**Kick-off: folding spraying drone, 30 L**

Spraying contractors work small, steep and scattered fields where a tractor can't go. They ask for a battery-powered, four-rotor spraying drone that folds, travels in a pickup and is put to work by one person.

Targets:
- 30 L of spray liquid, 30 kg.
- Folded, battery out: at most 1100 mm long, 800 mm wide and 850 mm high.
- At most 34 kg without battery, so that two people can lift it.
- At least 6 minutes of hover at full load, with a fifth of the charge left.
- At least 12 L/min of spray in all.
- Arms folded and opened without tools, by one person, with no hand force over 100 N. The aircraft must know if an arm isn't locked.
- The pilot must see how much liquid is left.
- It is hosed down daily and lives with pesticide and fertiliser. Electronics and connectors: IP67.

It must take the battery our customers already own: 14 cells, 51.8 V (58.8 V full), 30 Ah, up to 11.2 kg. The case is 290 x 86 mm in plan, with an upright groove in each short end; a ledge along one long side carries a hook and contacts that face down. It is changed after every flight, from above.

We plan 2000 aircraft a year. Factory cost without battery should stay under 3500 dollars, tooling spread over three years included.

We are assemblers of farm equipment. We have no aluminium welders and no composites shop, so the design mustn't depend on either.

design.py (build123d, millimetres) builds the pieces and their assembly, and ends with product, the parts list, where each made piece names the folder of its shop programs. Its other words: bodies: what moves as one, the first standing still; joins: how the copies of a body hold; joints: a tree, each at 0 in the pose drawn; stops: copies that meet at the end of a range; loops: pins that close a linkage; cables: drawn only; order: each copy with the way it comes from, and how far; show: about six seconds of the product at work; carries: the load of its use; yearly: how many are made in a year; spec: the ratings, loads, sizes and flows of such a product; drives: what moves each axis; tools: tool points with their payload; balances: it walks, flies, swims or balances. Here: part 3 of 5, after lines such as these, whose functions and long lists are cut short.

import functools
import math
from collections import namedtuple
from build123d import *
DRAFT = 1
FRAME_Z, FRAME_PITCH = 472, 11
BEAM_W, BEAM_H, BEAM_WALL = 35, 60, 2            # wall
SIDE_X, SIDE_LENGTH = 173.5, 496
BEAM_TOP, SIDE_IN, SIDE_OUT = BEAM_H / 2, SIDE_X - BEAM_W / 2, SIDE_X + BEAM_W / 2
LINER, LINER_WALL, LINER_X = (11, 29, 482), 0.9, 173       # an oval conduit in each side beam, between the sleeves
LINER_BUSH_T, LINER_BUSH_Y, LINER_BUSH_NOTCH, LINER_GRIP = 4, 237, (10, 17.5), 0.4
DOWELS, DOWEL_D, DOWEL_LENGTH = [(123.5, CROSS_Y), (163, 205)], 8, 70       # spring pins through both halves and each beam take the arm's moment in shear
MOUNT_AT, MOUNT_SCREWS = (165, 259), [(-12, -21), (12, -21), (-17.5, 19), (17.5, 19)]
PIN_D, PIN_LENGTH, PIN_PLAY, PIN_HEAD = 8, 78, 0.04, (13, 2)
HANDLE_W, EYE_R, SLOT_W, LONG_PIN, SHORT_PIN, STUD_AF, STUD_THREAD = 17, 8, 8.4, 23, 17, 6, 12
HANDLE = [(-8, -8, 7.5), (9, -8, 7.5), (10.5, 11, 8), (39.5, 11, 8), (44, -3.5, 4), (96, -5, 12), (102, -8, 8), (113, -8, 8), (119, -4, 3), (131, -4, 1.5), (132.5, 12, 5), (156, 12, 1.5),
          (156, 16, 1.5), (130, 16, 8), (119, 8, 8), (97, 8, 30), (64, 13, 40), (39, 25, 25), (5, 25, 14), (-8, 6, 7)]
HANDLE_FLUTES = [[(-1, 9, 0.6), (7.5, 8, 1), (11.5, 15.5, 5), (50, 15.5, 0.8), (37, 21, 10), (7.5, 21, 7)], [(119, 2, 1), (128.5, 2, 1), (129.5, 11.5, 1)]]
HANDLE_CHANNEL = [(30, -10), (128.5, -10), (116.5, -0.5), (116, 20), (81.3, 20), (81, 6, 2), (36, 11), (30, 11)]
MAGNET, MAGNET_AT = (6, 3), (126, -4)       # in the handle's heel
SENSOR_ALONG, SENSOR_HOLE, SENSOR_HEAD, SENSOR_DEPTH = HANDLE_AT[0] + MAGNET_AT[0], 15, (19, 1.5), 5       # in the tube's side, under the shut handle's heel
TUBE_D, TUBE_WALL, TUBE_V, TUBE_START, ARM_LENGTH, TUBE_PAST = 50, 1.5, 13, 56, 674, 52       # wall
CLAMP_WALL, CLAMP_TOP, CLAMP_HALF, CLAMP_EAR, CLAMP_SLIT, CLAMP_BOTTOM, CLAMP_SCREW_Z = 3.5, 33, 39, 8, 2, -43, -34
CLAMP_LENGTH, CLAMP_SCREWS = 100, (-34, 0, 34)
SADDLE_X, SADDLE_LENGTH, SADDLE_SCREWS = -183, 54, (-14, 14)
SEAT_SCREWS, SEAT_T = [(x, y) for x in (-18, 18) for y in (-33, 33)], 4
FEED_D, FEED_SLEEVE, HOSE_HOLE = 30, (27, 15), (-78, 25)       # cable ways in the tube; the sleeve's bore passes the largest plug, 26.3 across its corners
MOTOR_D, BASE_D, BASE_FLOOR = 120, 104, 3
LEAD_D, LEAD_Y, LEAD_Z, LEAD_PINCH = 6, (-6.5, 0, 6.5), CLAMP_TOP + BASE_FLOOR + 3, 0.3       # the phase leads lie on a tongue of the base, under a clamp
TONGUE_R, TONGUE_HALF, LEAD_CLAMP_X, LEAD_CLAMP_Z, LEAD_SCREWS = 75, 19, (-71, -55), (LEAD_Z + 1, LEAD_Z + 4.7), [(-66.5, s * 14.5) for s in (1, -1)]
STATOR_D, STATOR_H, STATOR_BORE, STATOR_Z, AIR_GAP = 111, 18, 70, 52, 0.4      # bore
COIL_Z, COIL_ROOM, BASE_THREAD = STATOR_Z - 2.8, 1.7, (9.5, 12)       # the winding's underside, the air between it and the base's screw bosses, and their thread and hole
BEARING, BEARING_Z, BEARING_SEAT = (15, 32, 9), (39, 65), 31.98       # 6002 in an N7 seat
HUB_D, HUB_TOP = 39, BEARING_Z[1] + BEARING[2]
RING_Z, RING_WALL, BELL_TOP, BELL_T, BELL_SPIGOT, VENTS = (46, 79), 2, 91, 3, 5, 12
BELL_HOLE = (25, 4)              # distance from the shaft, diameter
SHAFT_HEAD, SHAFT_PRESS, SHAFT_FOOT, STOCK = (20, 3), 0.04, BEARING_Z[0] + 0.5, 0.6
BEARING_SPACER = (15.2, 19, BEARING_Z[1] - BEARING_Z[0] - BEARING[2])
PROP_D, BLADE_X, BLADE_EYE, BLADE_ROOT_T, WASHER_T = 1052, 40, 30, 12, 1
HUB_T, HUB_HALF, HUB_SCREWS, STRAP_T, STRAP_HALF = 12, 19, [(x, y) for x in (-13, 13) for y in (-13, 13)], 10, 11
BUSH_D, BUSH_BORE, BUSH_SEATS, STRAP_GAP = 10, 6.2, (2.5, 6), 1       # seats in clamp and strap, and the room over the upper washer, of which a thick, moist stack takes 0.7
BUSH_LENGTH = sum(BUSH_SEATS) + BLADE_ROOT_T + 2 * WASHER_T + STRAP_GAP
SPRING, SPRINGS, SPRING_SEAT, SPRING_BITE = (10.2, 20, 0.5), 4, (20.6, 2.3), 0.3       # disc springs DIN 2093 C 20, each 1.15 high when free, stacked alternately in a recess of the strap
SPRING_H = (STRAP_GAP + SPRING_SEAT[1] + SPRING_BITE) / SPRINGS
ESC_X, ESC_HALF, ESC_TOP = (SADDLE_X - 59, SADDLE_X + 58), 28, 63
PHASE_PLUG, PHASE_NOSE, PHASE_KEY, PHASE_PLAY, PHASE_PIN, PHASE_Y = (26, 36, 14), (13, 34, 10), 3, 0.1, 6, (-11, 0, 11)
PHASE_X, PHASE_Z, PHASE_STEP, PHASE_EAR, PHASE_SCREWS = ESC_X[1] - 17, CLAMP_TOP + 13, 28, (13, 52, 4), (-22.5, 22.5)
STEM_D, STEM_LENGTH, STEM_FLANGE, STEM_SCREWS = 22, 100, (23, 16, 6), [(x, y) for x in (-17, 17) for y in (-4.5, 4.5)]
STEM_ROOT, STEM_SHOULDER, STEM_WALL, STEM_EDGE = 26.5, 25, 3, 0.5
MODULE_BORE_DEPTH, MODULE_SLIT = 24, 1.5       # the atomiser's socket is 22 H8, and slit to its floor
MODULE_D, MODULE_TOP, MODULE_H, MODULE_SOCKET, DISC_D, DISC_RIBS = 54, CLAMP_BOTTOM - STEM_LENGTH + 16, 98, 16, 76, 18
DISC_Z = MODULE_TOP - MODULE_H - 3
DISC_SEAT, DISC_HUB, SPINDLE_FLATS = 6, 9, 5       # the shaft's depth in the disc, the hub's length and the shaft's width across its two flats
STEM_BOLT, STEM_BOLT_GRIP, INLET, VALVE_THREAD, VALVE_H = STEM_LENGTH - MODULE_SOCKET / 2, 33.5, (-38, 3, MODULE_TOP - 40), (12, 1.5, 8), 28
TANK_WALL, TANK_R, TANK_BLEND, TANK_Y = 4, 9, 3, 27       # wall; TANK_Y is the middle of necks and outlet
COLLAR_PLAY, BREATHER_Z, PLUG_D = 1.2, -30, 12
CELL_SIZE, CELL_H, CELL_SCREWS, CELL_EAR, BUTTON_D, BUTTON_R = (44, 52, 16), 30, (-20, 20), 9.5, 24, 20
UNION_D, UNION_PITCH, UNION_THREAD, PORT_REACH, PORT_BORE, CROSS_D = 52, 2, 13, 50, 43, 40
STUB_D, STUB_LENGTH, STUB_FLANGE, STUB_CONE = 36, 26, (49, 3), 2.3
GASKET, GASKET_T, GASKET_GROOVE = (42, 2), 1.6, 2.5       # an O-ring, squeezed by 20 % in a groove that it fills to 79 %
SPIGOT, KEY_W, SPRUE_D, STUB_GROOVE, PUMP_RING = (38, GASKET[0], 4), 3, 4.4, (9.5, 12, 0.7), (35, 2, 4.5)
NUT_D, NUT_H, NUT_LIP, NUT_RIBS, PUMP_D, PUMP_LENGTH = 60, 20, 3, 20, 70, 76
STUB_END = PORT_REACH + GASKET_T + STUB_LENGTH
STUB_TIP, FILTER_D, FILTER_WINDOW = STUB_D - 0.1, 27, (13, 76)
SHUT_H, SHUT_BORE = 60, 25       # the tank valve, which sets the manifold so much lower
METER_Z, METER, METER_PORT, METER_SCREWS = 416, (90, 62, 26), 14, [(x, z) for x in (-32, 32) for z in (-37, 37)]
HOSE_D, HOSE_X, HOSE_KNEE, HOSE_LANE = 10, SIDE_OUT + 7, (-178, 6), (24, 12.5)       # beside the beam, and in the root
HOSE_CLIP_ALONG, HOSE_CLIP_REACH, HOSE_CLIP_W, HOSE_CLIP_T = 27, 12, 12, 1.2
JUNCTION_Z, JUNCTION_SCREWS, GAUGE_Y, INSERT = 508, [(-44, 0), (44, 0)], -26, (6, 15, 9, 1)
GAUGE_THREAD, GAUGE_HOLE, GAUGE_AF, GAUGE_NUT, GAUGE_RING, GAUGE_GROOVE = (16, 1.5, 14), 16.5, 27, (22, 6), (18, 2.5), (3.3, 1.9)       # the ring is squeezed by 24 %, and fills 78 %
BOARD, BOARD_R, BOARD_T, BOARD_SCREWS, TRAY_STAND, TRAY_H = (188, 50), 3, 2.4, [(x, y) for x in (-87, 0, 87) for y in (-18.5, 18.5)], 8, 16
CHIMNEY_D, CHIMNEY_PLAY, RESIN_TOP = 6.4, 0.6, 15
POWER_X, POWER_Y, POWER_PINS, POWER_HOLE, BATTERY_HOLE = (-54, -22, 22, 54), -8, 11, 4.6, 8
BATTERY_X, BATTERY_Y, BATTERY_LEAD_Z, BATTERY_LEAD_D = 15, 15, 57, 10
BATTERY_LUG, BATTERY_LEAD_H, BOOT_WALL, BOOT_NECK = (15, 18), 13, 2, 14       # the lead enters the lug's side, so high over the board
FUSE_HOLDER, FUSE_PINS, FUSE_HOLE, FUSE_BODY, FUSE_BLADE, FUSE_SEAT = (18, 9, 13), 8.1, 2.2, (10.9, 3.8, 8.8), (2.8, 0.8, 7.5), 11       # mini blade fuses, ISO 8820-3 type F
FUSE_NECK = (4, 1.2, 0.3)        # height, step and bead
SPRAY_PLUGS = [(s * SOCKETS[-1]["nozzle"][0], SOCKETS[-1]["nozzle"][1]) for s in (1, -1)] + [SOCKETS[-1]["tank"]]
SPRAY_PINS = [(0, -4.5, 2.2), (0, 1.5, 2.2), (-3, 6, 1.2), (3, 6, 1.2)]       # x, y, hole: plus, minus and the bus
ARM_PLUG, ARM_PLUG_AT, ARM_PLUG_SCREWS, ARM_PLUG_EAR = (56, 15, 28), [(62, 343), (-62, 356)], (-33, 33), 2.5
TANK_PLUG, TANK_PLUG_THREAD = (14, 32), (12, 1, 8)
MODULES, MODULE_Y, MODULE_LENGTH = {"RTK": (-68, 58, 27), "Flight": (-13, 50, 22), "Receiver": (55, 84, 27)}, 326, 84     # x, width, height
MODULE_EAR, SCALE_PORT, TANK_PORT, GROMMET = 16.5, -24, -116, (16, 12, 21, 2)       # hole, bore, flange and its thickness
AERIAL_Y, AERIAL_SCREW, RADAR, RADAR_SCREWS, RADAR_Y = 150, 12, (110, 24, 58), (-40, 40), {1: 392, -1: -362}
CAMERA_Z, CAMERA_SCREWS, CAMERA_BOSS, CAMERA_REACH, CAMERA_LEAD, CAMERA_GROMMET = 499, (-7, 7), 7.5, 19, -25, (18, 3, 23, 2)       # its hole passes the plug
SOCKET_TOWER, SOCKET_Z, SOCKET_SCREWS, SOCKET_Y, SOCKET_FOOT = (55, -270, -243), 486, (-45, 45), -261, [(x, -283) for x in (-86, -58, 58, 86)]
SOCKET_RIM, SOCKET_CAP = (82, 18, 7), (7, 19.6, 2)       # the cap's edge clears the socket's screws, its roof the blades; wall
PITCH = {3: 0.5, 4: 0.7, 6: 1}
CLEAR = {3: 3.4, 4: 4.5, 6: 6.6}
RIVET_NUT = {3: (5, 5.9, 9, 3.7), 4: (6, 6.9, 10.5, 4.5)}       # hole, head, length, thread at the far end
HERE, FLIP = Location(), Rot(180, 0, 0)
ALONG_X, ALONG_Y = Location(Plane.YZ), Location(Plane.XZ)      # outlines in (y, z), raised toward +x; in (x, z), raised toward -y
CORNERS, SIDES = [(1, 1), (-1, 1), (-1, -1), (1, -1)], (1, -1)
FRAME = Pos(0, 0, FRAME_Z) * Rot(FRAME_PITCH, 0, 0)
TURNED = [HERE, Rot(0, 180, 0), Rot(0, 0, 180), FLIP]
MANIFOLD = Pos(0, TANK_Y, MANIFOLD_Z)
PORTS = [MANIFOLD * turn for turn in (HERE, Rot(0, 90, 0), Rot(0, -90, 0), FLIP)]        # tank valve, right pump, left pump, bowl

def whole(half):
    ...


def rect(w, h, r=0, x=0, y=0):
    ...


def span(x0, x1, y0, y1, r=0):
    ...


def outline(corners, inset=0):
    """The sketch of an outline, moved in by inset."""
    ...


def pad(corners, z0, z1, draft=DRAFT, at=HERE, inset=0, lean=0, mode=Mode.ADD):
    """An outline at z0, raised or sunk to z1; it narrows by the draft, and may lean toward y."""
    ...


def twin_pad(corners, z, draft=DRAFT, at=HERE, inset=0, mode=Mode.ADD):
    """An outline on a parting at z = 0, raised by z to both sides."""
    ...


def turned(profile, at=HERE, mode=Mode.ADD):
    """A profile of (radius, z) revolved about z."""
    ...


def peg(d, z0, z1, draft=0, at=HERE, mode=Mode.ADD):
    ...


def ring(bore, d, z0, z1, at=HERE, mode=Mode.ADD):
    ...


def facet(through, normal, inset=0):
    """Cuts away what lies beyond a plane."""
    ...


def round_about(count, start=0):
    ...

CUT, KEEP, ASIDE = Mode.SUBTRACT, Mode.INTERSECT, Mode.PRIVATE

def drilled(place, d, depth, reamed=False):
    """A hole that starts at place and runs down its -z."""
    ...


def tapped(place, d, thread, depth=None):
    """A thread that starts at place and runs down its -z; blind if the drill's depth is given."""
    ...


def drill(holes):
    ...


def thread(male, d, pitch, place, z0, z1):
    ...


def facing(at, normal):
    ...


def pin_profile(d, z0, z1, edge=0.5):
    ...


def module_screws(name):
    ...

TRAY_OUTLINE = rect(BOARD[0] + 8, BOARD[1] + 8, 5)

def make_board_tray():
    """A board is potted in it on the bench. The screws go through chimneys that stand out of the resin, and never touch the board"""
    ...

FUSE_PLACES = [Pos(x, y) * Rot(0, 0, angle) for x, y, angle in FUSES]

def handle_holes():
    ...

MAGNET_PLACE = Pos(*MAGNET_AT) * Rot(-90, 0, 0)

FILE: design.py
def handle_cores():
    """The channel in which the stud lies, open at the end for its screw and the key, and the magnet's pocket."""
    with BuildPart(mode=ASIDE) as channel:
        pad(span(HANDLE_CHANNEL[0][0] - 1, HANDLE_CHANNEL[1][0] + 1, -SLOT_W / 2 - 0.4, SLOT_W / 2 + 0.4), 10, -20, 0.7, ALONG_Y)
        pad(HANDLE_CHANNEL, -SLOT_W, SLOT_W, 0, mode=KEEP)
    return [channel.part, peg(MAGNET[0] + 0.4, -7, MAGNET[1], 1, MAGNET_PLACE, ASIDE)]

def make_handle(cast=False):
    """A deep arch over the root's ears, then a channel whose cheeks lie on the line of pull."""
    with BuildPart() as handle:
        twin_pad(HANDLE, HANDLE_W / 2)
        for s in SIDES:
            add([pad(flute, s * HANDLE_W / 2, s * 2, 3, mode=ASIDE) for flute in HANDLE_FLUTES], mode=CUT)
            peg(PIN_D - 1, s * HANDLE_W / 2, 0, 1.5, mode=CUT)
        add(handle_cores(), mode=CUT)
        if not cast:
            drill(handle_holes())
    return handle.part


# ---------------------------------------------------------------- motor sets
def clamp_section():
    """The extrusion from which motor clamps and controller saddles are sawn: a ring with a seat on top and a rib below."""
    r = TUBE_D / 2 + CLAMP_WALL
    with BuildSketch() as section:
        Circle(r)
        add(outline(whole([(CLAMP_HALF, CLAMP_TOP, 1), (CLAMP_HALF, CLAMP_TOP - SEAT_T, 1), (27, CLAMP_TOP - SEAT_T, 1.5), (27, 5), (23.5, 15.5), (23.5, CLAMP_TOP - SEAT_T, 1.5), (8, CLAMP_TOP - SEAT_T, 1), (8, 26)])))
        add(outline(rect(2 * CLAMP_EAR, -CLAMP_BOTTOM - 24, 1, 0, CLAMP_BOTTOM / 2 - 12)))
        Circle(TUBE_D / 2, mode=CUT)
    return section.face()


def clamp_screw(x):
    return Pos(x, CLAMP_EAR, CLAMP_SCREW_Z) * Rot(-90, 0, 0)


def clamp_holes(saddle):
    ear = CLAMP_EAR - CLAMP_SLIT / 2
    holes = [drilled(Pos(x, y, CLAMP_TOP), CLEAR[4], SEAT_T) for x, y in SEAT_SCREWS]
    for x in SADDLE_SCREWS if saddle else CLAMP_SCREWS:
        holes += [drilled(clamp_screw(x), CLEAR[4], ear + 0.2), tapped(clamp_screw(x) * Pos(0, 0, -ear - CLAMP_SLIT), 4, ear)]
    return holes + [tapped(Pos(x, y, CLAMP_BOTTOM) * FLIP, 3, 13, 15.5) for x, y in STEM_SCREWS if not saddle]


def make_clamp(saddle):
    length = SADDLE_LENGTH if saddle else CLAMP_LENGTH
    with BuildPart() as clamp:
        extrude(ALONG_X * clamp_section(), length / 2, both=True)
        pad(rect(length, CLAMP_SLIT), CLAMP_BOTTOM, -20, 0, mode=CUT)
        if saddle:
            peg(FEED_D, 0, CLAMP_TOP, mode=CUT)
        drill(clamp_holes(saddle))
    return clamp.part


def base_holes():
    return [tapped(Pos(x, y, CLAMP_TOP) * FLIP, 4, *BASE_THREAD) for x, y in SEAT_SCREWS] + [tapped(Pos(x, y, LEAD_CLAMP_Z[0]), 3, LEAD_CLAMP_Z[0] - CLAMP_TOP) for x, y in LEAD_SCREWS]


def make_motor_base(cast=False):
    """A vented floor, a ring that carries the stator, a hub with both bearing seats, and a walled tongue for the leads"""
    s, z0, floor, seat = STOCK * cast, CLAMP_TOP, CLAMP_TOP + BASE_FLOOR, BEARING_SEAT / 2
    low, high, ring_r, ring_top = BEARING_Z[0] + BEARING[2], BEARING_Z[1], STATOR_BORE / 2, STATOR_Z + STATOR_H
    lean, rim, lane = 0.3 * cast, BASE_D / 2, LEAD_Y[-1] + LEAD_D / 2 + 0.5
    with BuildPart() as base:
        pad(span(-TONGUE_R - 2, 4 - rim, -TONGUE_HALF, TONGUE_HALF), z0 - s, floor, 1.5)
        turned([(0, z0 - s), (TONGUE_R + s, z0 - s), (TONGUE_R + s - lean / 2, floor), (0, floor)], mode=KEEP)
        for x, y in LEAD_SCREWS:
            side = math.copysign(1, y)
            pad(span(x, 1 - rim, side * lane, side * (lane + 2.5)), floor - 1, LEAD_CLAMP_Z[0], 1.5)
            peg(8, floor - 1, LEAD_CLAMP_Z[0], 1.5, Pos(x, y))
        turned([(seat - s, z0 - s), (BASE_D / 2, z0 - s), (BASE_D / 2 - 0.2, floor + 2), (BASE_D / 2 - 2.6, floor + 2), (BASE_D / 2 - 2.8, floor), (ring_r + 3, floor),
                (ring_r + 2.5, STATOR_Z + s), (ring_r + s + lean, STATOR_Z + s), (ring_r + s, ring_top + s), (ring_r - 2.6, ring_top + s), (ring_r - 3.6, floor), (HUB_D / 2 + 0.5, floor),
                (HUB_D / 2 - 0.5, HUB_TOP + s), (seat - s, HUB_TOP + s), (seat - s - lean, high + s), (seat - 2.3, high + s), (seat - 2.7, (low + high) / 2), (seat - 2.3, low - s), (seat - s - lean, low - s)])
        pad(span(-rim - 2, 5 - rim, 0.2 - lane, lane - 0.2), floor, LEAD_CLAMP_Z[0], -1.5, mode=CUT)
        for turn in round_about(6, 0):
            pad(span(HUB_D / 2 - 1.5, ring_r - 1.5, -1.7, 1.7), floor - 1, STATOR_Z + 10, 1.3, turn)
        for x, y in SEAT_SCREWS:
            peg(8.6, floor - 1, COIL_Z - COIL_ROOM, 1.5, Pos(x, y))
            peg(3, z0 - s, z0 + 8, 1.5, Pos(x, y), CUT)
        for turn in (Rot(0, 0, a) for a in (0, 30, 90, 150, 180, 210, 270, 330)):
            pad(span(41, 47.5, -7, 7, 3), floor, z0 - s, 3, turn, mode=CUT)
        if not cast:
            drill(base_holes())
    return base.part


def make_lead_clamp():
    """Pinches the three phase leads on the base's tongue, and roofs them over where the magnet ring runs by"""
    (outer, inner), (low, high), crown, lane = LEAD_CLAMP_X, LEAD_CLAMP_Z, LEAD_Z + LEAD_D / 2, LEAD_Y[-1] + LEAD_D / 2 + 0.3
    with BuildPart() as clamp:
        pad(span(outer, inner, -TONGUE_HALF, TONGUE_HALF, 3), high, low, 2)
        for y in LEAD_Y:
            peg(LEAD_D, outer - 1, inner + 1, at=Pos(0, y, LEAD_Z - LEAD_PINCH) * ALONG_X, mode=CUT)
        pad([(inner - 7, low - 1), (inner - 4, crown), (inner + 1, crown + 0.4), (inner + 1, low - 1)], -lane, lane, 0, ALONG_Y, mode=CUT)       # the leads rise from here
        for x, y in LEAD_SCREWS:
            peg(CLEAR[3], low, high, -0.7, Pos(x, y), CUT)
    return clamp.part


def bell_holes():
    return [*(tapped(Pos(x, y, BELL_TOP), 4, 9) for x, y in HUB_SCREWS), drilled(Pos(0, BELL_HOLE[0], BELL_TOP), BELL_HOLE[1], BELL_T)]


def bell_profile(cast):
    s, lean, r, under, rim = STOCK * cast, 0.3 * cast, MOTOR_D / 2, BELL_TOP - BELL_T, RING_Z[1]
    bore, spigot, hub = BEARING[0] / 2 - s, r - RING_WALL - 0.02 + s, HUB_TOP - s
    inside = [(spigot - lean / 2, rim - BELL_SPIGOT - s), (r - 5, rim - BELL_SPIGOT - s), (r - 5.3, BELL_TOP - 5), (r - 7.3, under), (13, under), (10, hub)]
    return [(bore, BELL_TOP + s), (r - 6, BELL_TOP + s), (r - 0.2, BELL_TOP - 6 + s), (r, rim - s), (spigot, rim - s), *inside, (bore - 2 * lean, hub)]


def make_bell(cast=False):
    with BuildPart() as bell:
        turned(bell_profile(cast))
        for x, y in HUB_SCREWS:
            peg(10, BELL_TOP - 2, BELL_TOP - 9, 2, Pos(x, y))
        for turn in round_about(4, 45):
            pad(span(9, MOTOR_D / 2 - 4.5, -1.4, 1.4), BELL_TOP - 2, BELL_TOP - 7.5, 2, turn)
        for turn in round_about(VENTS, 0):
            pad(span(MOTOR_D / 2 - 9, MOTOR_D / 2 + 2, -8, 8, 2), BELL_TOP + 1, BELL_TOP - 7, 3, turn, mode=CUT)
        if not cast:
            drill(bell_holes())
    return bell.part


SHAFT = [(0, SHAFT_FOOT), (BEARING[0] / 2 - 0.5, SHAFT_FOOT), (BEARING[0] / 2, SHAFT_FOOT + 0.5), (BEARING[0] / 2, HUB_TOP + 0.5), ((BEARING[0] + SHAFT_PRESS) / 2, HUB_TOP + 1),
         ((BEARING[0] + SHAFT_PRESS) / 2, BELL_TOP), (SHAFT_HEAD[0] / 2, BELL_TOP), (SHAFT_HEAD[0] / 2, BELL_TOP + SHAFT_HEAD[1] - 0.5), (SHAFT_HEAD[0] / 2 - 0.5, BELL_TOP + SHAFT_HEAD[1]), (0, BELL_TOP + SHAFT_HEAD[1])]


def shaft_holes():
    return [tapped(Pos(0, 0, SHAFT_FOOT) * FLIP, 6, 13, 17)]


def make_shaft():
    """Its head centres the propeller clamp; its screw draws bell, inner rings and spacer solid against that head"""
    with BuildPart() as shaft:
        turned(SHAFT)
        drill(shaft_holes())
    return shaft.part


def make_bearing_spacer():
    """Between the inner rings, as long as the base's shoulders lie apart"""
    return make_ring(*BEARING_SPACER)


def make_blade_bush():
    """The pivot: it takes the blade's pull into clamp and strap. The bolt, at 7 N m, clamps it solid between the floors of their seats"""
    r, bore = (BUSH_D - PIN_PLAY) / 2, BUSH_BORE / 2
    with BuildPart() as bush:
        turned([(bore, 0), *pin_profile(2 * r, 0, BUSH_LENGTH, 0.3)[1:-1], (bore, BUSH_LENGTH)])
    return bush.part


def make_blade_spring():
    """Drawn pressed, the lowest a little into its washer. The stack of four, 4.6 mm free and 2 flat, is fitted at 3.3 and gives 220 N, so that the blade turns at about 1 N m.
    With root, washers and seats 0.55 mm thin it gives 160 N; with them 0.55 thick and swollen by 0.13, 255 N"""
    bore, d, t = SPRING
    with BuildPart() as spring:
        turned([(d / 2, 0), (d / 2, t), (bore / 2, SPRING_H), (bore / 2, SPRING_H - t)])
    return spring.part


HUB_OUTLINE = rect(2 * BLADE_X + BLADE_EYE, 2 * HUB_HALF, 13)
STRAP_END = [(BLADE_X - 19, -STRAP_HALF, 8), (BLADE_X - 9, -BLADE_EYE / 2, 15), (BLADE_X + BLADE_EYE / 2, -BLADE_EYE / 2, BLADE_EYE / 2 - 0.5)]
STRAP_OUTLINE = whole([*STRAP_END, *((x, -y, r) for x, y, r in STRAP_END[::-1])])
HUB_SINK, HUB_PILOT, STRAP_FLUTE = (8, 4.5), SHAFT_HEAD[0] + 0.1, (2 * BLADE_X + 16, 12, 1)


def hub_holes():
    return [*(tapped(Pos(s * BLADE_X, 0, HUB_T - BUSH_SEATS[0]), 6, HUB_T - BUSH_SEATS[0]) for s in SIDES), *(drilled(Pos(x, y, HUB_T), CLEAR[4], HUB_T) for x, y in HUB_SCREWS)]


def make_prop_clamp():
    with BuildPart() as hub:
        pad(HUB_OUTLINE, 0, HUB_T, 0)
        peg(HUB_PILOT, 0, HUB_T, mode=CUT)
        for x, y in HUB_SCREWS:
            peg(HUB_SINK[0], HUB_T - HUB_SINK[1], HUB_T, at=Pos(x, y), mode=CUT)
        drill(hub_holes())
        for s in SIDES:
            peg(BUSH_D, HUB_T - BUSH_SEATS[0], HUB_T, at=Pos(s * BLADE_X, 0), mode=CUT)
    return hub.part


def strap_holes():
    return [drilled(Pos(s * BLADE_X, 0, STRAP_T), BUSH_BORE, STRAP_T) for s in SIDES]


def make_strap():
    with BuildPart() as strap:
        pad(STRAP_OUTLINE, 0, STRAP_T, 0)
        pad(rect(*STRAP_FLUTE[:2], STRAP_FLUTE[1] / 2 - 0.5), STRAP_T - STRAP_FLUTE[2], STRAP_T, 0, mode=CUT)
        drill(strap_holes())
        for s in SIDES:
            peg(SPRING_SEAT[0], 0, SPRING_SEAT[1], at=Pos(s * BLADE_X, 0), mode=CUT)
            peg(BUSH_D, 0, BUSH_SEATS[1], at=Pos(s * BLADE_X, 0), mode=CUT)
    return strap.part


def stem_holes():
    return [drilled(Pos(0, 0, -STEM_BOLT) * ALONG_Y * Pos(0, 0, STEM_D / 2 + 0.1), 4.1, STEM_D + 0.2)]


def stem_spigot(stock=0):
    """From the tip to the shoulder."""
    r, tip, shoulder = (STEM_D - PIN_PLAY) / 2 + stock, -STEM_LENGTH, MODULE_SOCKET - STEM_LENGTH - stock
    return [(r - STEM_EDGE, tip), (r, tip + STEM_EDGE), (r + stock / 2, shoulder), (STEM_SHOULDER / 2, shoulder)]


def make_stem(cast=False):
    """Hangs an atomiser under the motor clamp. Its turned spigot has 0.04 mm of play in the socket, and its shoulder brings the cross holes in line.
    It is of metal, so that the atomiser's first mode lies well above the rotor's speed"""
    (x, y, t), root = STEM_FLANGE, STEM_ROOT / 2
    with BuildPart() as stem:
        pad(rect(2 * x, 2 * y, 8), 0, -t, 1.5)
        turned([(0, 1 - t), (root + 1.5, 1 - t), (root + 1.5, -t), (root, -t, 1.2), *stem_spigot(STOCK * cast)[::-1], (0, -STEM_LENGTH)])
        turned([(0, 0), (root - STEM_WALL, 0), (STEM_D / 2 - STEM_WALL, -STEM_LENGTH), (0, -STEM_LENGTH)], mode=CUT)
        for u, v in STEM_SCREWS:
            peg(CLEAR[3], -t, 0, -1.5, Pos(u, v), CUT)
        if not cast:
            drill(stem_holes())
    return stem.part


def make_disc():
    """The liquid runs out along its ribs and leaves the rim as droplets"""
    with BuildPart() as disc:
        turned([(0, -DISC_HUB), (5.8, -DISC_HUB), (6, -6, 1), (DISC_D / 2, -6), (DISC_D / 2, -4), (7, -4), (6.8, 0), (0, 0)])
        for turn in round_about(DISC_RIBS):
            pad(span(16, DISC_D / 2 - 1, -0.6, 0.6), -4.5, -1.5, at=turn)
        peg(CLEAR[4], -DISC_HUB, 0, 0.5, mode=CUT)
        with BuildSketch(mode=ASIDE) as seat:       # the 6 mm shaft with its two flats
            Circle(3.05)
            Rectangle(SPINDLE_FLATS + 0.1, 8, mode=KEEP)
        extrude(seat.sketch, -DISC_SEAT, mode=CUT)
    return disc.part


# ---------------------------------------------------------------- plumbing
def manifold_port():
    r, neck, bore, thread_start = UNION_D / 2, CROSS_D / 2, PORT_BORE / 2, PORT_REACH - UNION_THREAD
    outside = [(0, 0), (neck, 0), (neck, 23), (bore + 2.4, 29), (bore + 2.4, thread_start - 1), (r, thread_start), (r, PORT_REACH - 1), (r - 1, PORT_REACH), (0, PORT_REACH)]
    inside = [(0, 0), (neck - 3.4, 0), (neck - 3.1, 24), (bore - 0.7, 30), (bore - 0.4, PORT_REACH), (0, PORT_REACH)]
    return outside, inside


def port_barrel(profile, n, mode=Mode.ADD):
    """The pumps' barrels are a little slimmer where they meet the upright one."""
    return turned([(r - 0.5 * (n in (1, 2) and r > 0 and z < 25), z) for r, z in profile], MANIFOLD.inverse() * PORTS[n], mode)


def manifold_keys():
    return [pad(span(-KEY_W / 2, KEY_W / 2, SPIGOT[0] / 2, PORT_BORE / 2 + 0.5), 27.5, PORT_REACH - 0.5, 0.5, MANIFOLD.inverse() * port, mode=ASIDE) for port in PORTS[:3]]


def make_manifold():
    """A cross with four M52 x 2 union threads; a key in each port but the bowl's clocks the stub."""
    with BuildPart() as cross:
        for profile, mode in zip(manifold_port(), (Mode.ADD, CUT)):
            for n in range(4):
                port_barrel(profile, n, mode)
        add(manifold_keys())
        peg(SPRUE_D, CROSS_D / 2 - 1.5, UNION_D / 2, 1, ALONG_Y)       # where the sprue is cut off
    return cross.part


NUT_TOP = PORT_REACH + GASKET_T + STUB_FLANGE[1] + NUT_LIP


def make_union_nut(moulded=False):
    z0, lip = NUT_TOP - NUT_H, NUT_TOP - NUT_LIP
    bore = UNION_D / 2 - UNION_PITCH * 0.75 * moulded
    with BuildPart() as nut:
        peg(NUT_D - 1, z0, NUT_TOP, DRAFT)
        for turn in round_about(NUT_RIBS):
            pad([(NUT_D / 2 - 2, -2.4), (NUT_D / 2 + 1.2, -1), (NUT_D / 2 + 1.2, 1), (NUT_D / 2 - 2, 2.4)], z0, NUT_TOP - 1, at=turn)
        peg(2 * bore, z0, lip, 0.6 * moulded, mode=CUT)
        peg(STUB_D + 1, lip, NUT_TOP, mode=CUT)
    return nut.part


def spigot(length):
    """Centres a union's gasket; the land round the gasket limits its squeeze."""
    z0, (bore, d, _) = PORT_REACH + GASKET_T, SPIGOT
    ring(d + 2 * GASKET_GROOVE, STUB_FLANGE[0], PORT_REACH, z0)
    turned([(bore / 2, z0), (d / 2, z0), (d / 2 - 0.05, z0 - length), (bore / 2 + 0.05, z0 - length)])


def make_union_stub(moulded=False):
    """Its groove takes the clip of a pump; its cone leads into the pump's ring or, on the tank, is spin-welded into the countersunk outlet."""
    z0, (d, t) = PORT_REACH + GASKET_T, STUB_FLANGE
    with BuildPart() as stub:
        turned([(STUB_D / 2 - 2.6, z0), (d / 2, z0), (d / 2, z0 + t), (STUB_D / 2 + 0.15, z0 + t), (STUB_TIP / 2, STUB_END - STUB_CONE), (STUB_TIP / 2 - STUB_CONE, STUB_END), (STUB_D / 2 - 2.9, STUB_END)])
        spigot(SPIGOT[2])
        pad(rect(KEY_W + 0.1, 8, 0, 0, PORT_BORE / 2), z0 - SPIGOT[2], z0 - GASKET_T, 0, mode=CUT)
        if not moulded:
            ring(STUB_D - 2 * STUB_GROOVE[2], STUB_D + 2, STUB_END - STUB_GROOVE[1], STUB_END - STUB_GROOVE[0], mode=CUT)
    return stub.part


def make_bowl():
    """Clear, to show the sediment."""
    z0, (d, t), r = PORT_REACH + GASKET_T, STUB_FLANGE, STUB_D / 2
    with BuildPart() as bowl:
        turned([(r - 2.5, z0), (d / 2, z0), (d / 2, z0 + t), (r + 0.1, z0 + t), (r - 0.3, z0 + 18, 5), (0, z0 + 18), (0, z0 + 15.5), (r - 2.8, z0 + 15.5, 2.5)])
        spigot(SPIGOT[2] - 1)
    return bowl.part


# ---------------------------------------------------------------- bought units, drawn simply
def make_screw(kind, d, length):
    heads = {"ISO4762": {3: (5.5, 3), 4: (7, 4), 6: (10, 6)}, "ISO7380": {3: (5.7, 1.65), 4: (7.6, 2.2), 6: (10.5, 3.3)}, "TAPPING": {2.9: (5.5, 2.4)}}
    (head, high), dome = heads[kind][d], kind != "ISO4762"
    with BuildPart() as screw:
        turned([(0, -length), (d * 0.39, -length), (d / 2, d * 0.12 - length), (d / 2, 0), (head / 2, 0), (head / 2, high * (0.3 if dome else 0.9)), (head * (0.25 if dome else 0.45), high), (0, high)])
        with BuildSketch(Plane.XY.offset(high)):
            RegularPolygon(d * (0.3 if dome else 0.4), 6, major_radius=False)
        extrude(amount=-high * 0.55, mode=CUT)
    return screw.part


def make_countersunk_screw(d, length):
    r, head = d / 2, 1.12 * d
    with BuildPart() as screw:
        turned([(0, -length), (d * 0.39, -length), (r, d * 0.12 - length), (r, r - head), (head, 0), (0, 0)])
        with BuildSketch():
            RegularPolygon(d / 3, 6, major_radius=False)
        extrude(amount=-r, mode=CUT)
    return screw.part


def make_lock_nut():
    with BuildPart() as nut:
        with BuildSketch():
            RegularPolygon(3.5, 6, major_radius=False)
        extrude(amount=3.2)
        peg(6.6, 3.2, 5, 15)
        peg(4, 0, 5, mode=CUT)
    return nut.part


def make_ring(bore, d, length):
    """Washers, sleeves, gaskets and bearing rings."""
    with BuildPart() as washer:
        ring(bore, d, 0, length)
    return washer.part


def make_rivet_nut(d):
    """Flush in its countersink, so that what it holds lies on the beam; the collar that it folds behind the wall is left off"""
    hole, head, length, thread_length = RIVET_NUT[d]
    neck, step = d / 2 + 0.35, thread_length - length
    with BuildPart() as nut:
        turned([(neck, 0), (head / 2, 0), (hole / 2, (hole - head) / 2), (hole / 2, -length), (d / 2, -length), (d / 2, step), (neck, step)])
    return nut.part


def rivet_nut_thread(d):
    _, _, length, thread_length = RIVET_NUT[d]
    return [thread(False, d, PITCH[d], HERE, thread_length - length, -length)]


def make_grommet(hole, bore, flange, t, wall):
    with BuildPart() as grommet:
        turned([(bore / 2, t), (flange / 2, t, 0.4 * t), (flange / 2, 0, 0.4 * t), (hole / 2, 0), (hole / 2, -wall), (flange / 2, -wall, 0.4 * t), (flange / 2, -wall - t, 0.4 * t), (bore / 2, -wall - t)])
    return grommet.part


def make_hose_grommet():
    """As it lies on the curve of the tube."""
    (_, hole), t, inside = HOSE_HOLE, GROMMET[3], TUBE_D - 2 * TUBE_WALL
    with BuildPart() as grommet:
        ring(hole - 6, hole + 6, -TUBE_D, 0)
        ring(inside - 2 * t, TUBE_D + 2 * t, -hole, hole, ALONG_X, KEEP)
        add(ring(inside, TUBE_D, -hole, hole, ALONG_X, ASIDE) - peg(hole, -TUBE_D, 0, mode=ASIDE), mode=CUT)
    return grommet.part


def make_liner():
    """Keeps the power leads, the link and the feeds off the beam and its screws"""
    length, shape = LINER[2], rect(*LINER[:2], LINER[0] / 2 - 0.1)
    with BuildPart() as liner:
        pad(shape, -length / 2, length / 2, 0, ALONG_Y)
        pad(shape, -length / 2, length / 2, 0, ALONG_Y, inset=LINER_WALL, mode=CUT)
    return liner.part


def liner_bush_outline():
    x, z = BEAM_W / 2 - BEAM_WALL + LINER_GRIP / 2, BEAM_TOP - BEAM_WALL + LINER_GRIP / 2
    half, floor = LINER_BUSH_NOTCH[0] / 2, LINER_BUSH_NOTCH[1]
    return whole([(half, floor, 2), (half, z), (x, z), (x, -z), (half, -z), (half, -floor, 2)])


LINER_BUSH, LINER_BUSH_HOLE = liner_bush_outline(), rect(LINER[0] - LINER_GRIP, LINER[1] - LINER_GRIP, LINER[0] / 2 - LINER_GRIP, LINER_X - SIDE_X)


def make_liner_bush():
    """Holds an end of the conduit in the middle of the beam; the thin cables pass in its notches. The knife cut by which it goes over the leads isn't drawn"""
    with BuildPart() as bush:
        pad(LINER_BUSH, 0, LINER_BUSH_T, 0)
        pad(LINER_BUSH_HOLE, 0, LINER_BUSH_T, 0, mode=CUT)
    return bush.part


def make_dowel():
    """A slotted spring pin as it sits in its hole."""
    with BuildPart() as dowel:
        turned([(DOWEL_D / 2 - 1.5, 0), *pin_profile(DOWEL_D, 0, DOWEL_LENGTH, 0.6)[1:-1], (DOWEL_D / 2 - 1.5, DOWEL_LENGTH)])
        pad(span(0, DOWEL_D, -0.4, 0.4), 0, DOWEL_LENGTH, 0, mode=CUT)
    return dowel.part


def make_tank_valve():
    """Shuts off the tank before the filter is drawn out. It is drawn open, in one with its swivel nut; the ball isn't drawn"""
    z0, top, r, wide, bore = PORT_REACH + GASKET_T, PORT_REACH + SHUT_H, UNION_D / 2, STUB_D / 2 - 2.6, SHUT_BORE / 2
    flange, lip, low, port = STUB_FLANGE[0] / 2, NUT_TOP - NUT_LIP, NUT_TOP - NUT_H, PORT_BORE / 2 - 0.4
    lever = Pos(0, 0, (NUT_TOP + top - UNION_THREAD) / 2) * Rot(-90, 0, 0)
    with BuildPart() as valve:
        turned([(wide, z0), (flange, z0), (flange, lip), (r, lip), (r, low), (NUT_D / 2, low), (NUT_D / 2, NUT_TOP), (r - 1, NUT_TOP), (r - 1, top - UNION_THREAD - 1), (r, top - UNION_THREAD),
                (r, top - 1), (r - 1, top), (port, top), (port, top - 8), (bore, top - 8), (bore, z0 + 6), (wide, z0 + 6)])
        spigot(SPIGOT[2])
        pad(rect(KEY_W + 0.1, 8, 0, 0, PORT_BORE / 2), z0 - SPIGOT[2], z0 - GASKET_T, 0, mode=CUT)
        pad(span(-KEY_W / 2, KEY_W / 2, SPIGOT[0] / 2, PORT_BORE / 2 + 0.5), top - 8.5, top - 0.5, 0.5)
        peg(12, r - 6, 34, at=lever)
        pad(span(-7, 7, -9, 42, 5), 33, 38, at=lever)
    return valve.part


def make_filter():
    """Stands between the tank valve and the bowl: the liquid leaves through its windows for the pumps, and grit falls into the bowl. The mesh in the windows isn't drawn"""
    z, r, stub = PORT_REACH + GASKET_T, FILTER_D / 2, STUB_D / 2 - 2.6
    with BuildPart() as cage:
        turned([(r - 1.5, -z), (SPIGOT[0] / 2 - 0.2, -z), (SPIGOT[0] / 2 - 0.2, 2 - z), (r, 2 - z), (r, z - 2), (stub + 0.9, z - 2), (stub + 0.9, z), (stub - 0.1, z), (stub - 0.3, z + 4), (r - 1.5, z + 4)])
        for across in (ALONG_X, ALONG_Y):
            pad(rect(*FILTER_WINDOW, 2), -FILTER_D, FILTER_D, 0, across, mode=CUT)
    return cage.part


def make_hose_clip():
    """Takes the pull off the flow meter's fitting when an arm is swung"""
    with BuildPart() as clip:
        ring(HOSE_D, HOSE_D + 3.6, -HOSE_CLIP_W / 2, HOSE_CLIP_W / 2, Pos(-HOSE_CLIP_REACH, 0, HOSE_X - SIDE_OUT) * ALONG_Y)
        pad(span(-HOSE_CLIP_REACH, 5, 1 - HOSE_CLIP_W / 2, HOSE_CLIP_W / 2 - 1, 2), 0, HOSE_CLIP_T, 0)
        peg(CLEAR[4], 0, HOSE_CLIP_T, mode=CUT)
    return clip.part


def make_o_ring(bore, cord):
    with BuildPart() as seal:
        Torus((bore + cord) / 2, cord / 2)
    return seal.part


def make_rod(d, length):
    """Pins and magnets."""
    with BuildPart() as rod:
        turned(pin_profile(d, 0, length, 0.2))
    return rod.part


def make_stator():
    """36 wound teeth"""
    r, top = STATOR_D / 2, STATOR_Z + STATOR_H
    with BuildPart() as stator:
        ring(STATOR_BORE + 0.04, 82, STATOR_Z, top)
        ring(STATOR_D - 4, STATOR_D, STATOR_Z, top)
        coil = whole([(1.5, COIL_Z), (3.3, STATOR_Z - 1), (3.3, top + 1.7), (1.5, top + 3.5)])
        add([pad(coil, 40.5, r - 1.8, 0, turn * ALONG_X, mode=ASIDE) for turn in round_about(36)])
    return stator.part


def make_magnet_ring():
    """A steel ring with 42 magnets."""
    r = MOTOR_D / 2
    with BuildPart() as yoke:
        ring(MOTOR_D - 2 * RING_WALL, MOTOR_D, *RING_Z)
        add([pad(span(STATOR_D / 2 + AIR_GAP, r - 1, -3.4, 3.4), STATOR_Z - 1, STATOR_Z + STATOR_H + 1, 0, turn, mode=ASIDE) for turn in round_about(42)])
    return yoke.part


def controller_holes():
    return [tapped(Pos(SADDLE_X + x, y, CLAMP_TOP) * FLIP, 4, 10) for x, y in SEAT_SCREWS] + [tapped(PHASE_SOCKET * Pos(0, y), 3, 8, 10) for y in PHASE_SCREWS]


PHASE_SOCKET = Pos(PHASE_X, 0, PHASE_Z)


def phase_nose():
    """Two bevelled corners let it in one way round only."""
    x, y = PHASE_NOSE[0] / 2, PHASE_NOSE[1] / 2
    return [(x, -y, 1), (x, y, 1), (PHASE_KEY - x, y), (-x, y - PHASE_KEY), (-x, PHASE_KEY - y), (PHASE_KEY - x, -y)]


def make_phase_plug():
    """Crimped onto the stator's leads on the bench. Two screws hold it down in the controller's socket; the seal round its nose isn't drawn"""
    (length, width, high), deep, back = PHASE_PLUG, PHASE_NOSE[2], ESC_X[1] - PHASE_X
    with BuildPart() as plug:
        pad(span(back - length, back, -width / 2, width / 2, 2), 0, high, 0)
        pad(rect(*PHASE_EAR[:2], 4), 0, PHASE_EAR[2], 0)
        pad(phase_nose(), 0, -deep, 0)
        chamfer(plug.faces().sort_by(Axis.Z)[0].edges(), 0.5)
        for y in PHASE_Y:
            peg(PHASE_PIN, -deep, 0, at=Pos(0, y), mode=CUT)
        for y in PHASE_SCREWS:
            peg(CLEAR[3], 0, PHASE_EAR[2], at=Pos(0, y), mode=CUT)
    return plug.part


def make_controller():
    with BuildPart() as esc:
        pad(span(*ESC_X, -ESC_HALF, ESC_HALF, 6), CLAMP_TOP, ESC_TOP, 3)
        for x, y in SEAT_SCREWS:
            pad(rect(11, 14, 4, SADDLE_X + x, y - math.copysign(1.5, y)), CLAMP_TOP, CLAMP_TOP + 10, 0)
        add([pad(rect(4, 70, 0, ESC_X[0] + 9 + 7 * k), ESC_TOP - 9, ESC_TOP, 0, mode=ASIDE) for k in range(9)], mode=CUT)
        pad(span(ESC_X[1] - PHASE_STEP, ESC_X[1], -ESC_HALF, ESC_HALF), PHASE_Z, ESC_TOP, 0, mode=CUT)
        pad(phase_nose(), 0, -PHASE_NOSE[2] - 0.5, 0, PHASE_SOCKET, inset=-PHASE_PLAY, mode=CUT)
        for y in PHASE_Y:
            turned(pin_profile(PHASE_PIN, -PHASE_NOSE[2] - 1, -1), PHASE_SOCKET * Pos(0, y))
        drill(controller_holes())
    return esc.part


def make_lamp():
    with BuildPart() as lamp:
        ring(TUBE_D - 9, TUBE_D - 5, TUBE_PAST - 14, TUBE_PAST, ALONG_X)
        for x in (4, 8, 12):       # the rubber ribs, as the tube presses them back
            ring(TUBE_D - 6, TUBE_D - 2 * TUBE_WALL, TUBE_PAST - x - 1.5, TUBE_PAST - x, ALONG_X)
        peg(TUBE_D + 3, TUBE_PAST, TUBE_PAST + 5, at=ALONG_X)
        pad(rect(40, 42, 12), TUBE_PAST + 5, TUBE_PAST + 24, 6, ALONG_X)
        fillet(lamp.faces().sort_by(Axis.X)[-1].edges(), 6)
        peg(6, -TUBE_D, TUBE_D, at=Pos(TUBE_PAST + 25, 0), mode=CUT)       # between its two lenses
    return lamp.part


STEM_CROSS = Pos(0, 0, CLAMP_BOTTOM - STEM_BOLT) * ALONG_Y


def make_atomiser():
    """A slit socket that the cross bolt draws shut on the stem, a water jacket round the motor, and the hose and cable inlets at its side."""
    top, r, bore, floor = MODULE_TOP, MODULE_D / 2, STEM_D / 2, MODULE_TOP - MODULE_BORE_DEPTH
    with BuildPart() as module:
        turned([(0, top), (15, top), (16, top - 20), (r, top - 30), (r, top - 52), (r + 1, top - 52), (r + 1, top - 58), (r, top - 58), (r, top - MODULE_H, 5), (0, top - MODULE_H)])
        peg(10, -STEM_BOLT_GRIP / 2, STEM_BOLT_GRIP / 2, at=STEM_CROSS)
        peg(CLEAR[4], -STEM_BOLT_GRIP / 2, STEM_BOLT_GRIP / 2, at=STEM_CROSS, mode=CUT)
        turned([(0, top), (bore + STEM_EDGE, top), (bore, top - STEM_EDGE), (bore, floor), (0, floor)], mode=CUT)
        pad(rect(MODULE_D, MODULE_SLIT), floor, top, 0, mode=CUT)
        peg(6.1, top - MODULE_H + 40, top - MODULE_H, mode=CUT)
        pad(span(-r - 21, -r + 4, -17, 13, 6), top - 80, INLET[2], 0)
        peg(VALVE_THREAD[0], -VALVE_THREAD[2] - 3, 0, at=Pos(INLET), mode=CUT)
    return module.part


def make_check_valve():
    """The tank stands 0.04 bar above the atomisers: this keeps it from siphoning out while the pump is off."""
    d, _, length = VALVE_THREAD
    with BuildPart() as valve:
        with BuildSketch():
            RegularPolygon(8.5, 6, major_radius=False, rotation=30)
        extrude(amount=8)
        turned([(0, -length), (d / 2, -length), (d / 2, 8), (8.2, 8), (8.2, VALVE_H - 3), (6, VALVE_H - 3), (6, VALVE_H - 1.5), (7.5, VALVE_H - 1.5), (7.5, VALVE_H), (0, VALVE_H)])
    return valve.part


def spindle_holes():
    return [tapped(Pos(0, 0, DISC_Z - DISC_SEAT) * FLIP, 4, 9)]


def make_spindle():
    with BuildPart() as spindle:
        peg(6, DISC_Z - DISC_SEAT, MODULE_TOP - MODULE_H + 39.9)
        for turn in round_about(2):
            pad(span(SPINDLE_FLATS / 2, 4, -4, 4), DISC_Z - DISC_SEAT, DISC_Z + 1, 0, turn, mode=CUT)
        drill(spindle_holes())
    return spindle.part


PUMP_START, PUMP_EYE = STUB_END - 14, STUB_END + 12
PUMP_OUTLET = Pos(0, -18, PUMP_EYE) * Rot(90, 0, 0)


def make_pump():
    """Inlet with its clip and O-ring groove, volute with its outlet nut, and the sealed motor behind it."""
    r, z = PUMP_D / 2, PUMP_START
    with BuildPart() as pump:
        turned([(0, z), (22, z), (22, z + 12), (r - 3, z + 16), (r - 3, z + 34), (r, z + 34), (r, z + 44), (r - 2, z + 44), (r - 2, z + PUMP_LENGTH, 5), (0, z + PUMP_LENGTH)])
        peg(17, 0, 24, at=PUMP_OUTLET)
        peg(24, 20, 38, at=PUMP_OUTLET)
        turned([(0, z), (STUB_D / 2 + 0.15, z), (STUB_D / 2 + 0.1, STUB_END), (14, STUB_END), (14, PUMP_EYE - 6), (27, PUMP_EYE - 6), (27, PUMP_EYE + 6), (2.55, PUMP_EYE + 6), (2.55, PUMP_EYE + 36), (0, PUMP_EYE + 36)], mode=CUT)
        peg(10, 0, 38, at=PUMP_OUTLET, mode=CUT)
        (near, far, deep), (bore, cord, at) = STUB_GROOVE, PUMP_RING
        ring(STUB_D - 2 * deep + 0.2, STUB_D + 2, STUB_END - far + 0.4, STUB_END - near)
        ring(STUB_D, bore + 2 * cord, STUB_END - at - 0.7 * cord, STUB_END - at + 0.7 * cord, mode=CUT)
    return pump.part


def make_impeller():
    with BuildPart() as impeller:
        peg(48, PUMP_EYE + 3, PUMP_EYE + 5)
        peg(5, PUMP_EYE - 2, PUMP_EYE + 35.9)
        add([pad([(8, 0), (17, 3, 20), (21, 10), (19.5, 10.5), (16, 4.3, 18), (8, 1.5)], PUMP_EYE - 5, PUMP_EYE + 3, 0, turn, mode=ASIDE) for turn in round_about(6)])
    return impeller.part

def make_flow_meter():
    w, h, t = METER
    with BuildPart() as meter:
        pad(rect(w - 4, h, 4), 0, t, 0)
        for i in SIDES:
            for j in SIDES:
                peg(12, 0, t, at=Pos(i * (w / 2 - 5), j * (h / 2 - 6)))
                pad(rect(22, 22, 7), j * (h / 2 - 1), j * (h / 2 + 16), 0, Pos(i * METER_PORT, 0, t / 2) * ALONG_Y)
            pad([(i * 15, 25, 2), (i * 24, 25), (i * 37, 9), (i * 37, -9), (i * 24, -25), (i * 15, -25, 2)], t - 0.8, t, 0, mode=CUT)
            peg(10, -h, h, at=Pos(i * METER_PORT, 0, t / 2) * ALONG_Y, mode=CUT)
        pad(rect(18, 50, 2), t - 0.8, t, 0, mode=CUT)
        for x, y in METER_SCREWS:
            pad(rect(9, 13, 3, x, y - math.copysign(1.5, y)), 0, 3, 0)
            peg(CLEAR[4], 0, 3, at=Pos(x, y), mode=CUT)
    return meter.part


TANK_SOCKET = Pos(-38, 0, 14) * Rot(0, -90, 0)


def make_junction_box():
    with BuildPart() as box:
        pad(rect(76, 20, 4), 0, 22, 3)
        peg(15, -6, 0, at=TANK_SOCKET)
        peg(TANK_PLUG_THREAD[0], -TANK_PLUG_THREAD[2] - 2, 0, at=TANK_SOCKET, mode=CUT)
        pad(rect(100, 12, 5), 0, 3, 0)
        for x, y in JUNCTION_SCREWS:
            peg(CLEAR[4], 0, 3, at=Pos(x, y), mode=CUT)
    return box.part


def make_tank_plug():
    (d, length), (thread_d, _, thread_length) = TANK_PLUG, TANK_PLUG_THREAD
    with BuildPart() as plug:
        turned([(0, -thread_length), (thread_d / 2, -thread_length), (thread_d / 2, 0), (d / 2, 0), (d / 2, 12), (5.5, 13), (4, length), (0, length)])
    return plug.part


INSERT_THREAD = (-6.5, 1.5 - INSERT[1])


def make_insert():
    d, length, flange, t = INSERT
    with BuildPart() as insert:
        turned([(0, -length), (d / 2, -length), (d / 2, 0), (flange / 2, 0), (flange / 2, t), (2.35, t), (2.35, INSERT_THREAD[0]), (2, INSERT_THREAD[0]), (2, INSERT_THREAD[1]), (0, INSERT_THREAD[1])])
    return insert.part


def make_gauge():
    """A lock nut inside the tank draws its hexagon, and the O-ring in it, onto the moulded face of the floor."""
    (d, _, length), (wide, deep) = GAUGE_THREAD, GAUGE_GROOVE
    with BuildPart() as gauge:
        with BuildSketch():
            RegularPolygon(GAUGE_AF / 2, 6, major_radius=False)
        extrude(amount=7)
        turned([(0, -150), (5, -150), (5, -length), (d / 2, -length), (d / 2, 7), (6, 10), (6, 18), (0, 18)])
        ring(GAUGE_RING[0], GAUGE_RING[0] + 2 * wide, 0, deep, mode=CUT)
    return gauge.part


def make_gauge_nut():
    with BuildPart() as nut:
        with BuildSketch():
            RegularPolygon(GAUGE_NUT[0] / 2, 6, major_radius=False)
        extrude(amount=GAUGE_NUT[1])
        peg(GAUGE_THREAD[0], 0, GAUGE_NUT[1], mode=CUT)
    return nut.part


def make_breather():
    """Lets air in as the pumps draw, and no liquid out; it sits under the lid's hinge, and its bead catches behind the wall"""
    r, back = PLUG_D / 2, -TANK_WALL - 0.3
    with BuildPart() as breather:
        turned([(0, -TANK_WALL - 5), (r - 1, -TANK_WALL - 5), (r + 0.35, -TANK_WALL - 1), (r + 0.35, back), (r, back), (r, 0), (8, 0), (8, 3, 1.5), (0, 3)])
    return breather.part


def make_weighing_module():
    w, length, h = CELL_SIZE
    with BuildPart() as cell:
        pad(rect(w, length, 4), 0, h, 0)
        peg(14, h, CELL_H - 7)
        with BuildPart(mode=ASIDE) as button:
            add(Pos(0, 0, CELL_H - BUTTON_R) * Sphere(BUTTON_R, mode=ASIDE))
            peg(BUTTON_D - 1, CELL_H - 7, CELL_H + 1, mode=KEEP)
        add(button.part)
        for y in CELL_SCREWS:
            pad(rect(9, 14, 4, 0, y + math.copysign(2.5, y)), CELL_EAR, h, 0, mode=CUT)
            peg(CLEAR[4], 0, h, at=Pos(0, y), mode=CUT)
    return cell.part


def make_module(name):
    """RTK, flight controller or receiver: a ribbed case, with SMA aerial sockets on two of them."""
    x, width, high = MODULES[name]
    with BuildPart() as module:
        pad(rect(width, MODULE_LENGTH, 4, x, MODULE_Y), 0, high, 0)
        chamfer(module.faces().sort_by(Axis.Z)[-1].edges(), 2)
        if name == "Flight":
            add([pad(rect(2.5, 26, 0, x + 5 * k, MODULE_Y + s * 32), high - 5, high, 0, mode=ASIDE) for k in range(-3, 4) for s in SIDES], mode=CUT)
        else:
            add([pad(rect(width, 3, 0, x, MODULE_Y + s * y), high - 1.2, high, 0, mode=ASIDE) for y in (15, 22, 29) for s in SIDES], mode=CUT)
            for y in (-8, 8):
                peg(6.35, -1, 10, at=facing((x + math.copysign(width / 2, x), MODULE_Y + y, high / 2), (x, 0, 0)))
        for u, v in module_screws(name):
            pad(rect(12, 12, 3, u + math.copysign(2, u - x), v + math.copysign(2, v - MODULE_Y)), MODULE_EAR, high, 0, mode=CUT)
            peg(CLEAR[3], 0, MODULE_EAR, at=Pos(u, v), mode=CUT)
    return module.part


POST_SCREWS = [(x, y) for x, y in MOUNT_SCREWS if y < 0]


def make_rtk_post():
    """Stands upright on the pitched corner."""
    upright = Pos(0, 17, 0) * Rot(-FRAME_PITCH, 0, 0)
    with BuildPart() as post:
        turned([(0, -5), (19, -5), (19, 30), (14, 36), (13.5, 98, 4), (0, 98)], upright)
        facet((0, 0, 0), (0, 0, -1))
        pad(span(-18, 18, -27, 12, 5), 0, 4, 0)
        for x, y in POST_SCREWS:
            peg(CLEAR[4], 0, 4, at=Pos(x, y), mode=CUT)
    return post.part


def make_aerial():
    with BuildPart() as aerial:
        pad(span(-8, 8, -9, 18, 4), 0, 5, 0)
        turned([(0, 5), (6, 5), (6, 30), (5, 34), (4.5, 115, 4), (0, 115)])
        peg(CLEAR[4], 0, 5, at=Pos(0, AERIAL_SCREW), mode=CUT)
    return aerial.part


def radar_holes():
    return [tapped(Pos(x, 0, 0), 4, 8) for x in RADAR_SCREWS]


def make_radar():
    with BuildPart() as radar:
        pad(rect(*RADAR[:2], 6), 0, -RADAR[2], 2)
        fillet(radar.faces().sort_by(Axis.Z)[0].edges(), 4)
        drill(radar_holes())
    return radar.part


def make_camera_bracket(moulded=False):
    with BuildPart() as fork:
        pad(rect(30, 18), 0, 3, 0)
        for s in SIDES:
            pad(span(s * 12, s * 15, -9, 9), 3, CAMERA_REACH + 6, 0.5)
        for x in CAMERA_SCREWS:
            peg(6.4, 3, CAMERA_BOSS, DRAFT, Pos(x, 0))
        if not moulded:
            drill(camera_bracket_holes())
    return fork.part


CAMERA_PIVOT = Pos(0, 0, CAMERA_REACH) * Rot(0, 90, 0)


def camera_bracket_holes():
    return [*(drilled(Pos(x, 0, CAMERA_BOSS), 2.3, CAMERA_BOSS) for x in CAMERA_SCREWS), drilled(CAMERA_PIVOT * Pos(0, 0, 15), CLEAR[4], 30)]


def make_camera():
    with BuildPart() as camera:
        pad(rect(24.2, 24, 4), -10, 8, 0)
        peg(16, 8, 14)
        peg(11, 13, 14, mode=CUT)
        peg(CLEAR[4], -13, 13, at=ALONG_X, mode=CUT)
    return camera.part


def make_arm_sensor():
    """Snaps into the tube, as it lies on its curve. The magnet is 4 mm off when the handle is home and 17 mm at dead centre; it switches at 7"""
    r, bead, (head, high), inside = TUBE_D / 2, SENSOR_HOLE / 2 + 0.5, SENSOR_HEAD, TUBE_D / 2 - TUBE_WALL
    with BuildPart() as sensor:
        turned([(0, r - SENSOR_DEPTH), (bead - 1, r - SENSOR_DEPTH), (bead, r - SENSOR_DEPTH + 1.5), (bead, inside + 0.1), (head / 2, inside + 0.1), (head / 2, r + high, 1), (0, r + high)])
        add(ring(2 * inside, TUBE_D, -head, head, ALONG_X, ASIDE) - peg(SENSOR_HOLE, 0, TUBE_D, mode=ASIDE), mode=CUT)
    return sensor.part


def make_battery_socket():
    with BuildPart() as socket:
        pad(rect(104, 20, 6), 0, 4, 0)
        pad(rect(*SOCKET_RIM), 4, 14, 0)
        pad(rect(78, 12, 5), 5, 14, 0, mode=CUT)
        for x in SOCKET_SCREWS:
            peg(CLEAR[4], 0, 4, at=Pos(x, 0), mode=CUT)
        for s in SIDES:
            peg(7, 0, 5, at=Pos(s * BATTERY_X, 0), mode=CUT)
    return socket.part


def make_socket_blades():
    with BuildPart() as blades:
        pad(rect(74, 3, 1), 5, 6, 0)
        add([pad(rect(2.5, 8, 0, 6 * k), 5, 17, 0, mode=ASIDE) for k in range(-4, 5)])
        for s in SIDES:
            peg(7, 5, 19, 3, Pos(s * 34, 0))
            peg(7, -11, 5.5, at=Pos(s * BATTERY_X, 0))
            peg(9, -2, 0, at=Pos(s * BATTERY_X, 0))
    return blades.part


def make_power_socket():
    """With the motor's plug in it."""
    with BuildPart() as plug:
        pad(rect(15, 26, 7), 0, 14, 0)
        pad(rect(13, 23, 6), 14, 30, 0)
        for s in SIDES:
            peg(4.5, -BOARD_T - 1.5, 0, at=Pos(0, s * POWER_PINS / 2))
    return plug.part


def make_spray_socket():
    """With the plug of an atomiser or of the tank in it."""
    with BuildPart() as plug:
        pad(rect(14, 18, 4), 0, 12, 0)
        pad(rect(12, 16, 3), 12, 24, 0)
        for x, y, d in SPRAY_PINS:
            peg(d - 0.1, -BOARD_T - 1.5, 0, at=Pos(x, y))
    return plug.part


def make_lug_boot():
    """Comes threaded on a battery lead, and is pushed over the lug before the resin is poured: its skirt is set in the resin, and its neck grips the lead's jacket."""
    (wide, high), lead = BATTERY_LUG, Pos(0, 0, BATTERY_LEAD_H) * Rot(-90, 0, 0)
    with BuildPart() as boot:
        pad(rect(wide + 2 * BOOT_WALL, wide + 2 * BOOT_WALL, BOOT_WALL), 0, high + BOOT_WALL + 1, 0)
        peg(BATTERY_LEAD_D + 2 * BOOT_WALL, 0, BOOT_NECK, at=lead)
        pad(rect(wide, wide), 0, high + 0.5, 0, mode=CUT)
        peg(BATTERY_LEAD_D - 0.4, 0, BOOT_NECK, at=lead, mode=CUT)
    return boot.part


def make_fuse():
    with BuildPart() as fuse:
        pad(rect(*FUSE_BODY[:2], 0.5), FUSE_SEAT, FUSE_SEAT + FUSE_BODY[2], 0)
        for s in SIDES:
            pad(rect(*FUSE_BLADE[:2], 0, s * (FUSE_PINS / 2 - 0.1)), FUSE_SEAT, FUSE_SEAT - FUSE_BLADE[2], 0)
    return fuse.part


def make_fuse_holder():
    """Its foot is set in the resin; the fuse and the beaded neck for the cap stand out of it."""
    (length, width, high), (neck, step, bead) = FUSE_HOLDER, FUSE_NECK
    with BuildPart() as holder:
        pad(rect(length, width, 3), 0, high - neck, 0)
        pad(rect(length, width, 3), high - neck, high, 0, inset=step)
        pad(rect(length, width, 3), high - 1, high, 0, inset=step - bead)
        for s in SIDES:
            peg(FUSE_HOLE - 0.1, -BOARD_T - 1.5, 0, at=Pos(s * FUSE_PINS / 2, 0))
        add(make_fuse(), mode=CUT)
    return holder.part


def make_fuse_cap():
    """Its lip snaps over the holder's bead and grips the neck; its top keeps the fuse in."""
    (length, width, high), (neck, step, bead) = FUSE_HOLDER, FUSE_NECK
    top = FUSE_SEAT + FUSE_BODY[2] + 0.2
    with BuildPart() as cap:
        pad(rect(length, width, 3), high - neck, top + step, 0)
        pad(rect(length, width, 3), high - neck, top, 0, inset=step + bead, mode=CUT)
        pad(rect(length, width, 3), high - 1.1, high + 0.1, 0, inset=step - bead, mode=CUT)
    return cap.part


def make_arm_plug():
    """Hangs under the deck, and joins a front arm's power leads to those in the frame. The feet and their cradle are the frame's half; the arm's half, 13 x 26, pulls out of it."""
    length, width, high = ARM_PLUG
    with BuildPart() as plug:
        pad(rect(width - 2, high - 2, 5, 0, high / 2 + 1), -length / 2, length / 2, 0, ALONG_X)
        pad(rect(width - 4, 6, 0, 0, 3), -length / 2, length / 2, 0, ALONG_X)
        pad(rect(length + 18, width - 6, 4), 0, ARM_PLUG_EAR, 0)
        for x in ARM_PLUG_SCREWS:
            peg(CLEAR[3], 0, ARM_PLUG_EAR, at=Pos(x, 0), mode=CUT)
    return plug.part


def make_potting(end):
    """Poured into the tray until the board, its chips and the feet of its sockets are covered; the small parts that it buries are left out of its shape"""
    on_board = Pos(0, 0, TRAY_STAND + BOARD_T)
    with BuildPart() as resin:
        pad(TRAY_OUTLINE, RESIN_TOP, 2, inset=2.05)
        add([make_board_tray(), pad(rect(*BOARD, BOARD_R), TRAY_STAND, TRAY_STAND + BOARD_T, 0, mode=ASIDE)], mode=CUT)
        add([peg(CHIMNEY_D - 1, 0, TRAY_H, at=Pos(x, y), mode=ASIDE) for x, y in BOARD_SCREWS], mode=CUT)
        if end < 0:
            add(copies(make_power_socket(), [on_board * Pos(x, POWER_Y) for x in POWER_X]), mode=CUT)
            add(copies(make_spray_socket(), [on_board * Pos(x, y) for x, y in SPRAY_PLUGS]), mode=CUT)
            for place in FUSE_PLACES:
                add([on_board * place * make_fuse_holder(), on_board * place * make_fuse()], mode=CUT)
            for s in SIDES:
                pad(rect(*[BATTERY_LUG[0] + 2 * BOOT_WALL] * 2, BOOT_WALL, s * BATTERY_X, BATTERY_Y), 0, RESIN_TOP, 0, on_board, mode=CUT)
    return resin.part


# ---------------------------------------------------------------- where the copies go
FOUR, REAR = range(4), (2, 3)
NAMES = ["front right", "front left", "rear left", "rear right"]
HAND = [sx * sy for sx, sy in CORNERS]                   # 1: the rotor turns anticlockwise
QUARTER = [FRAME * turn for turn in TURNED]
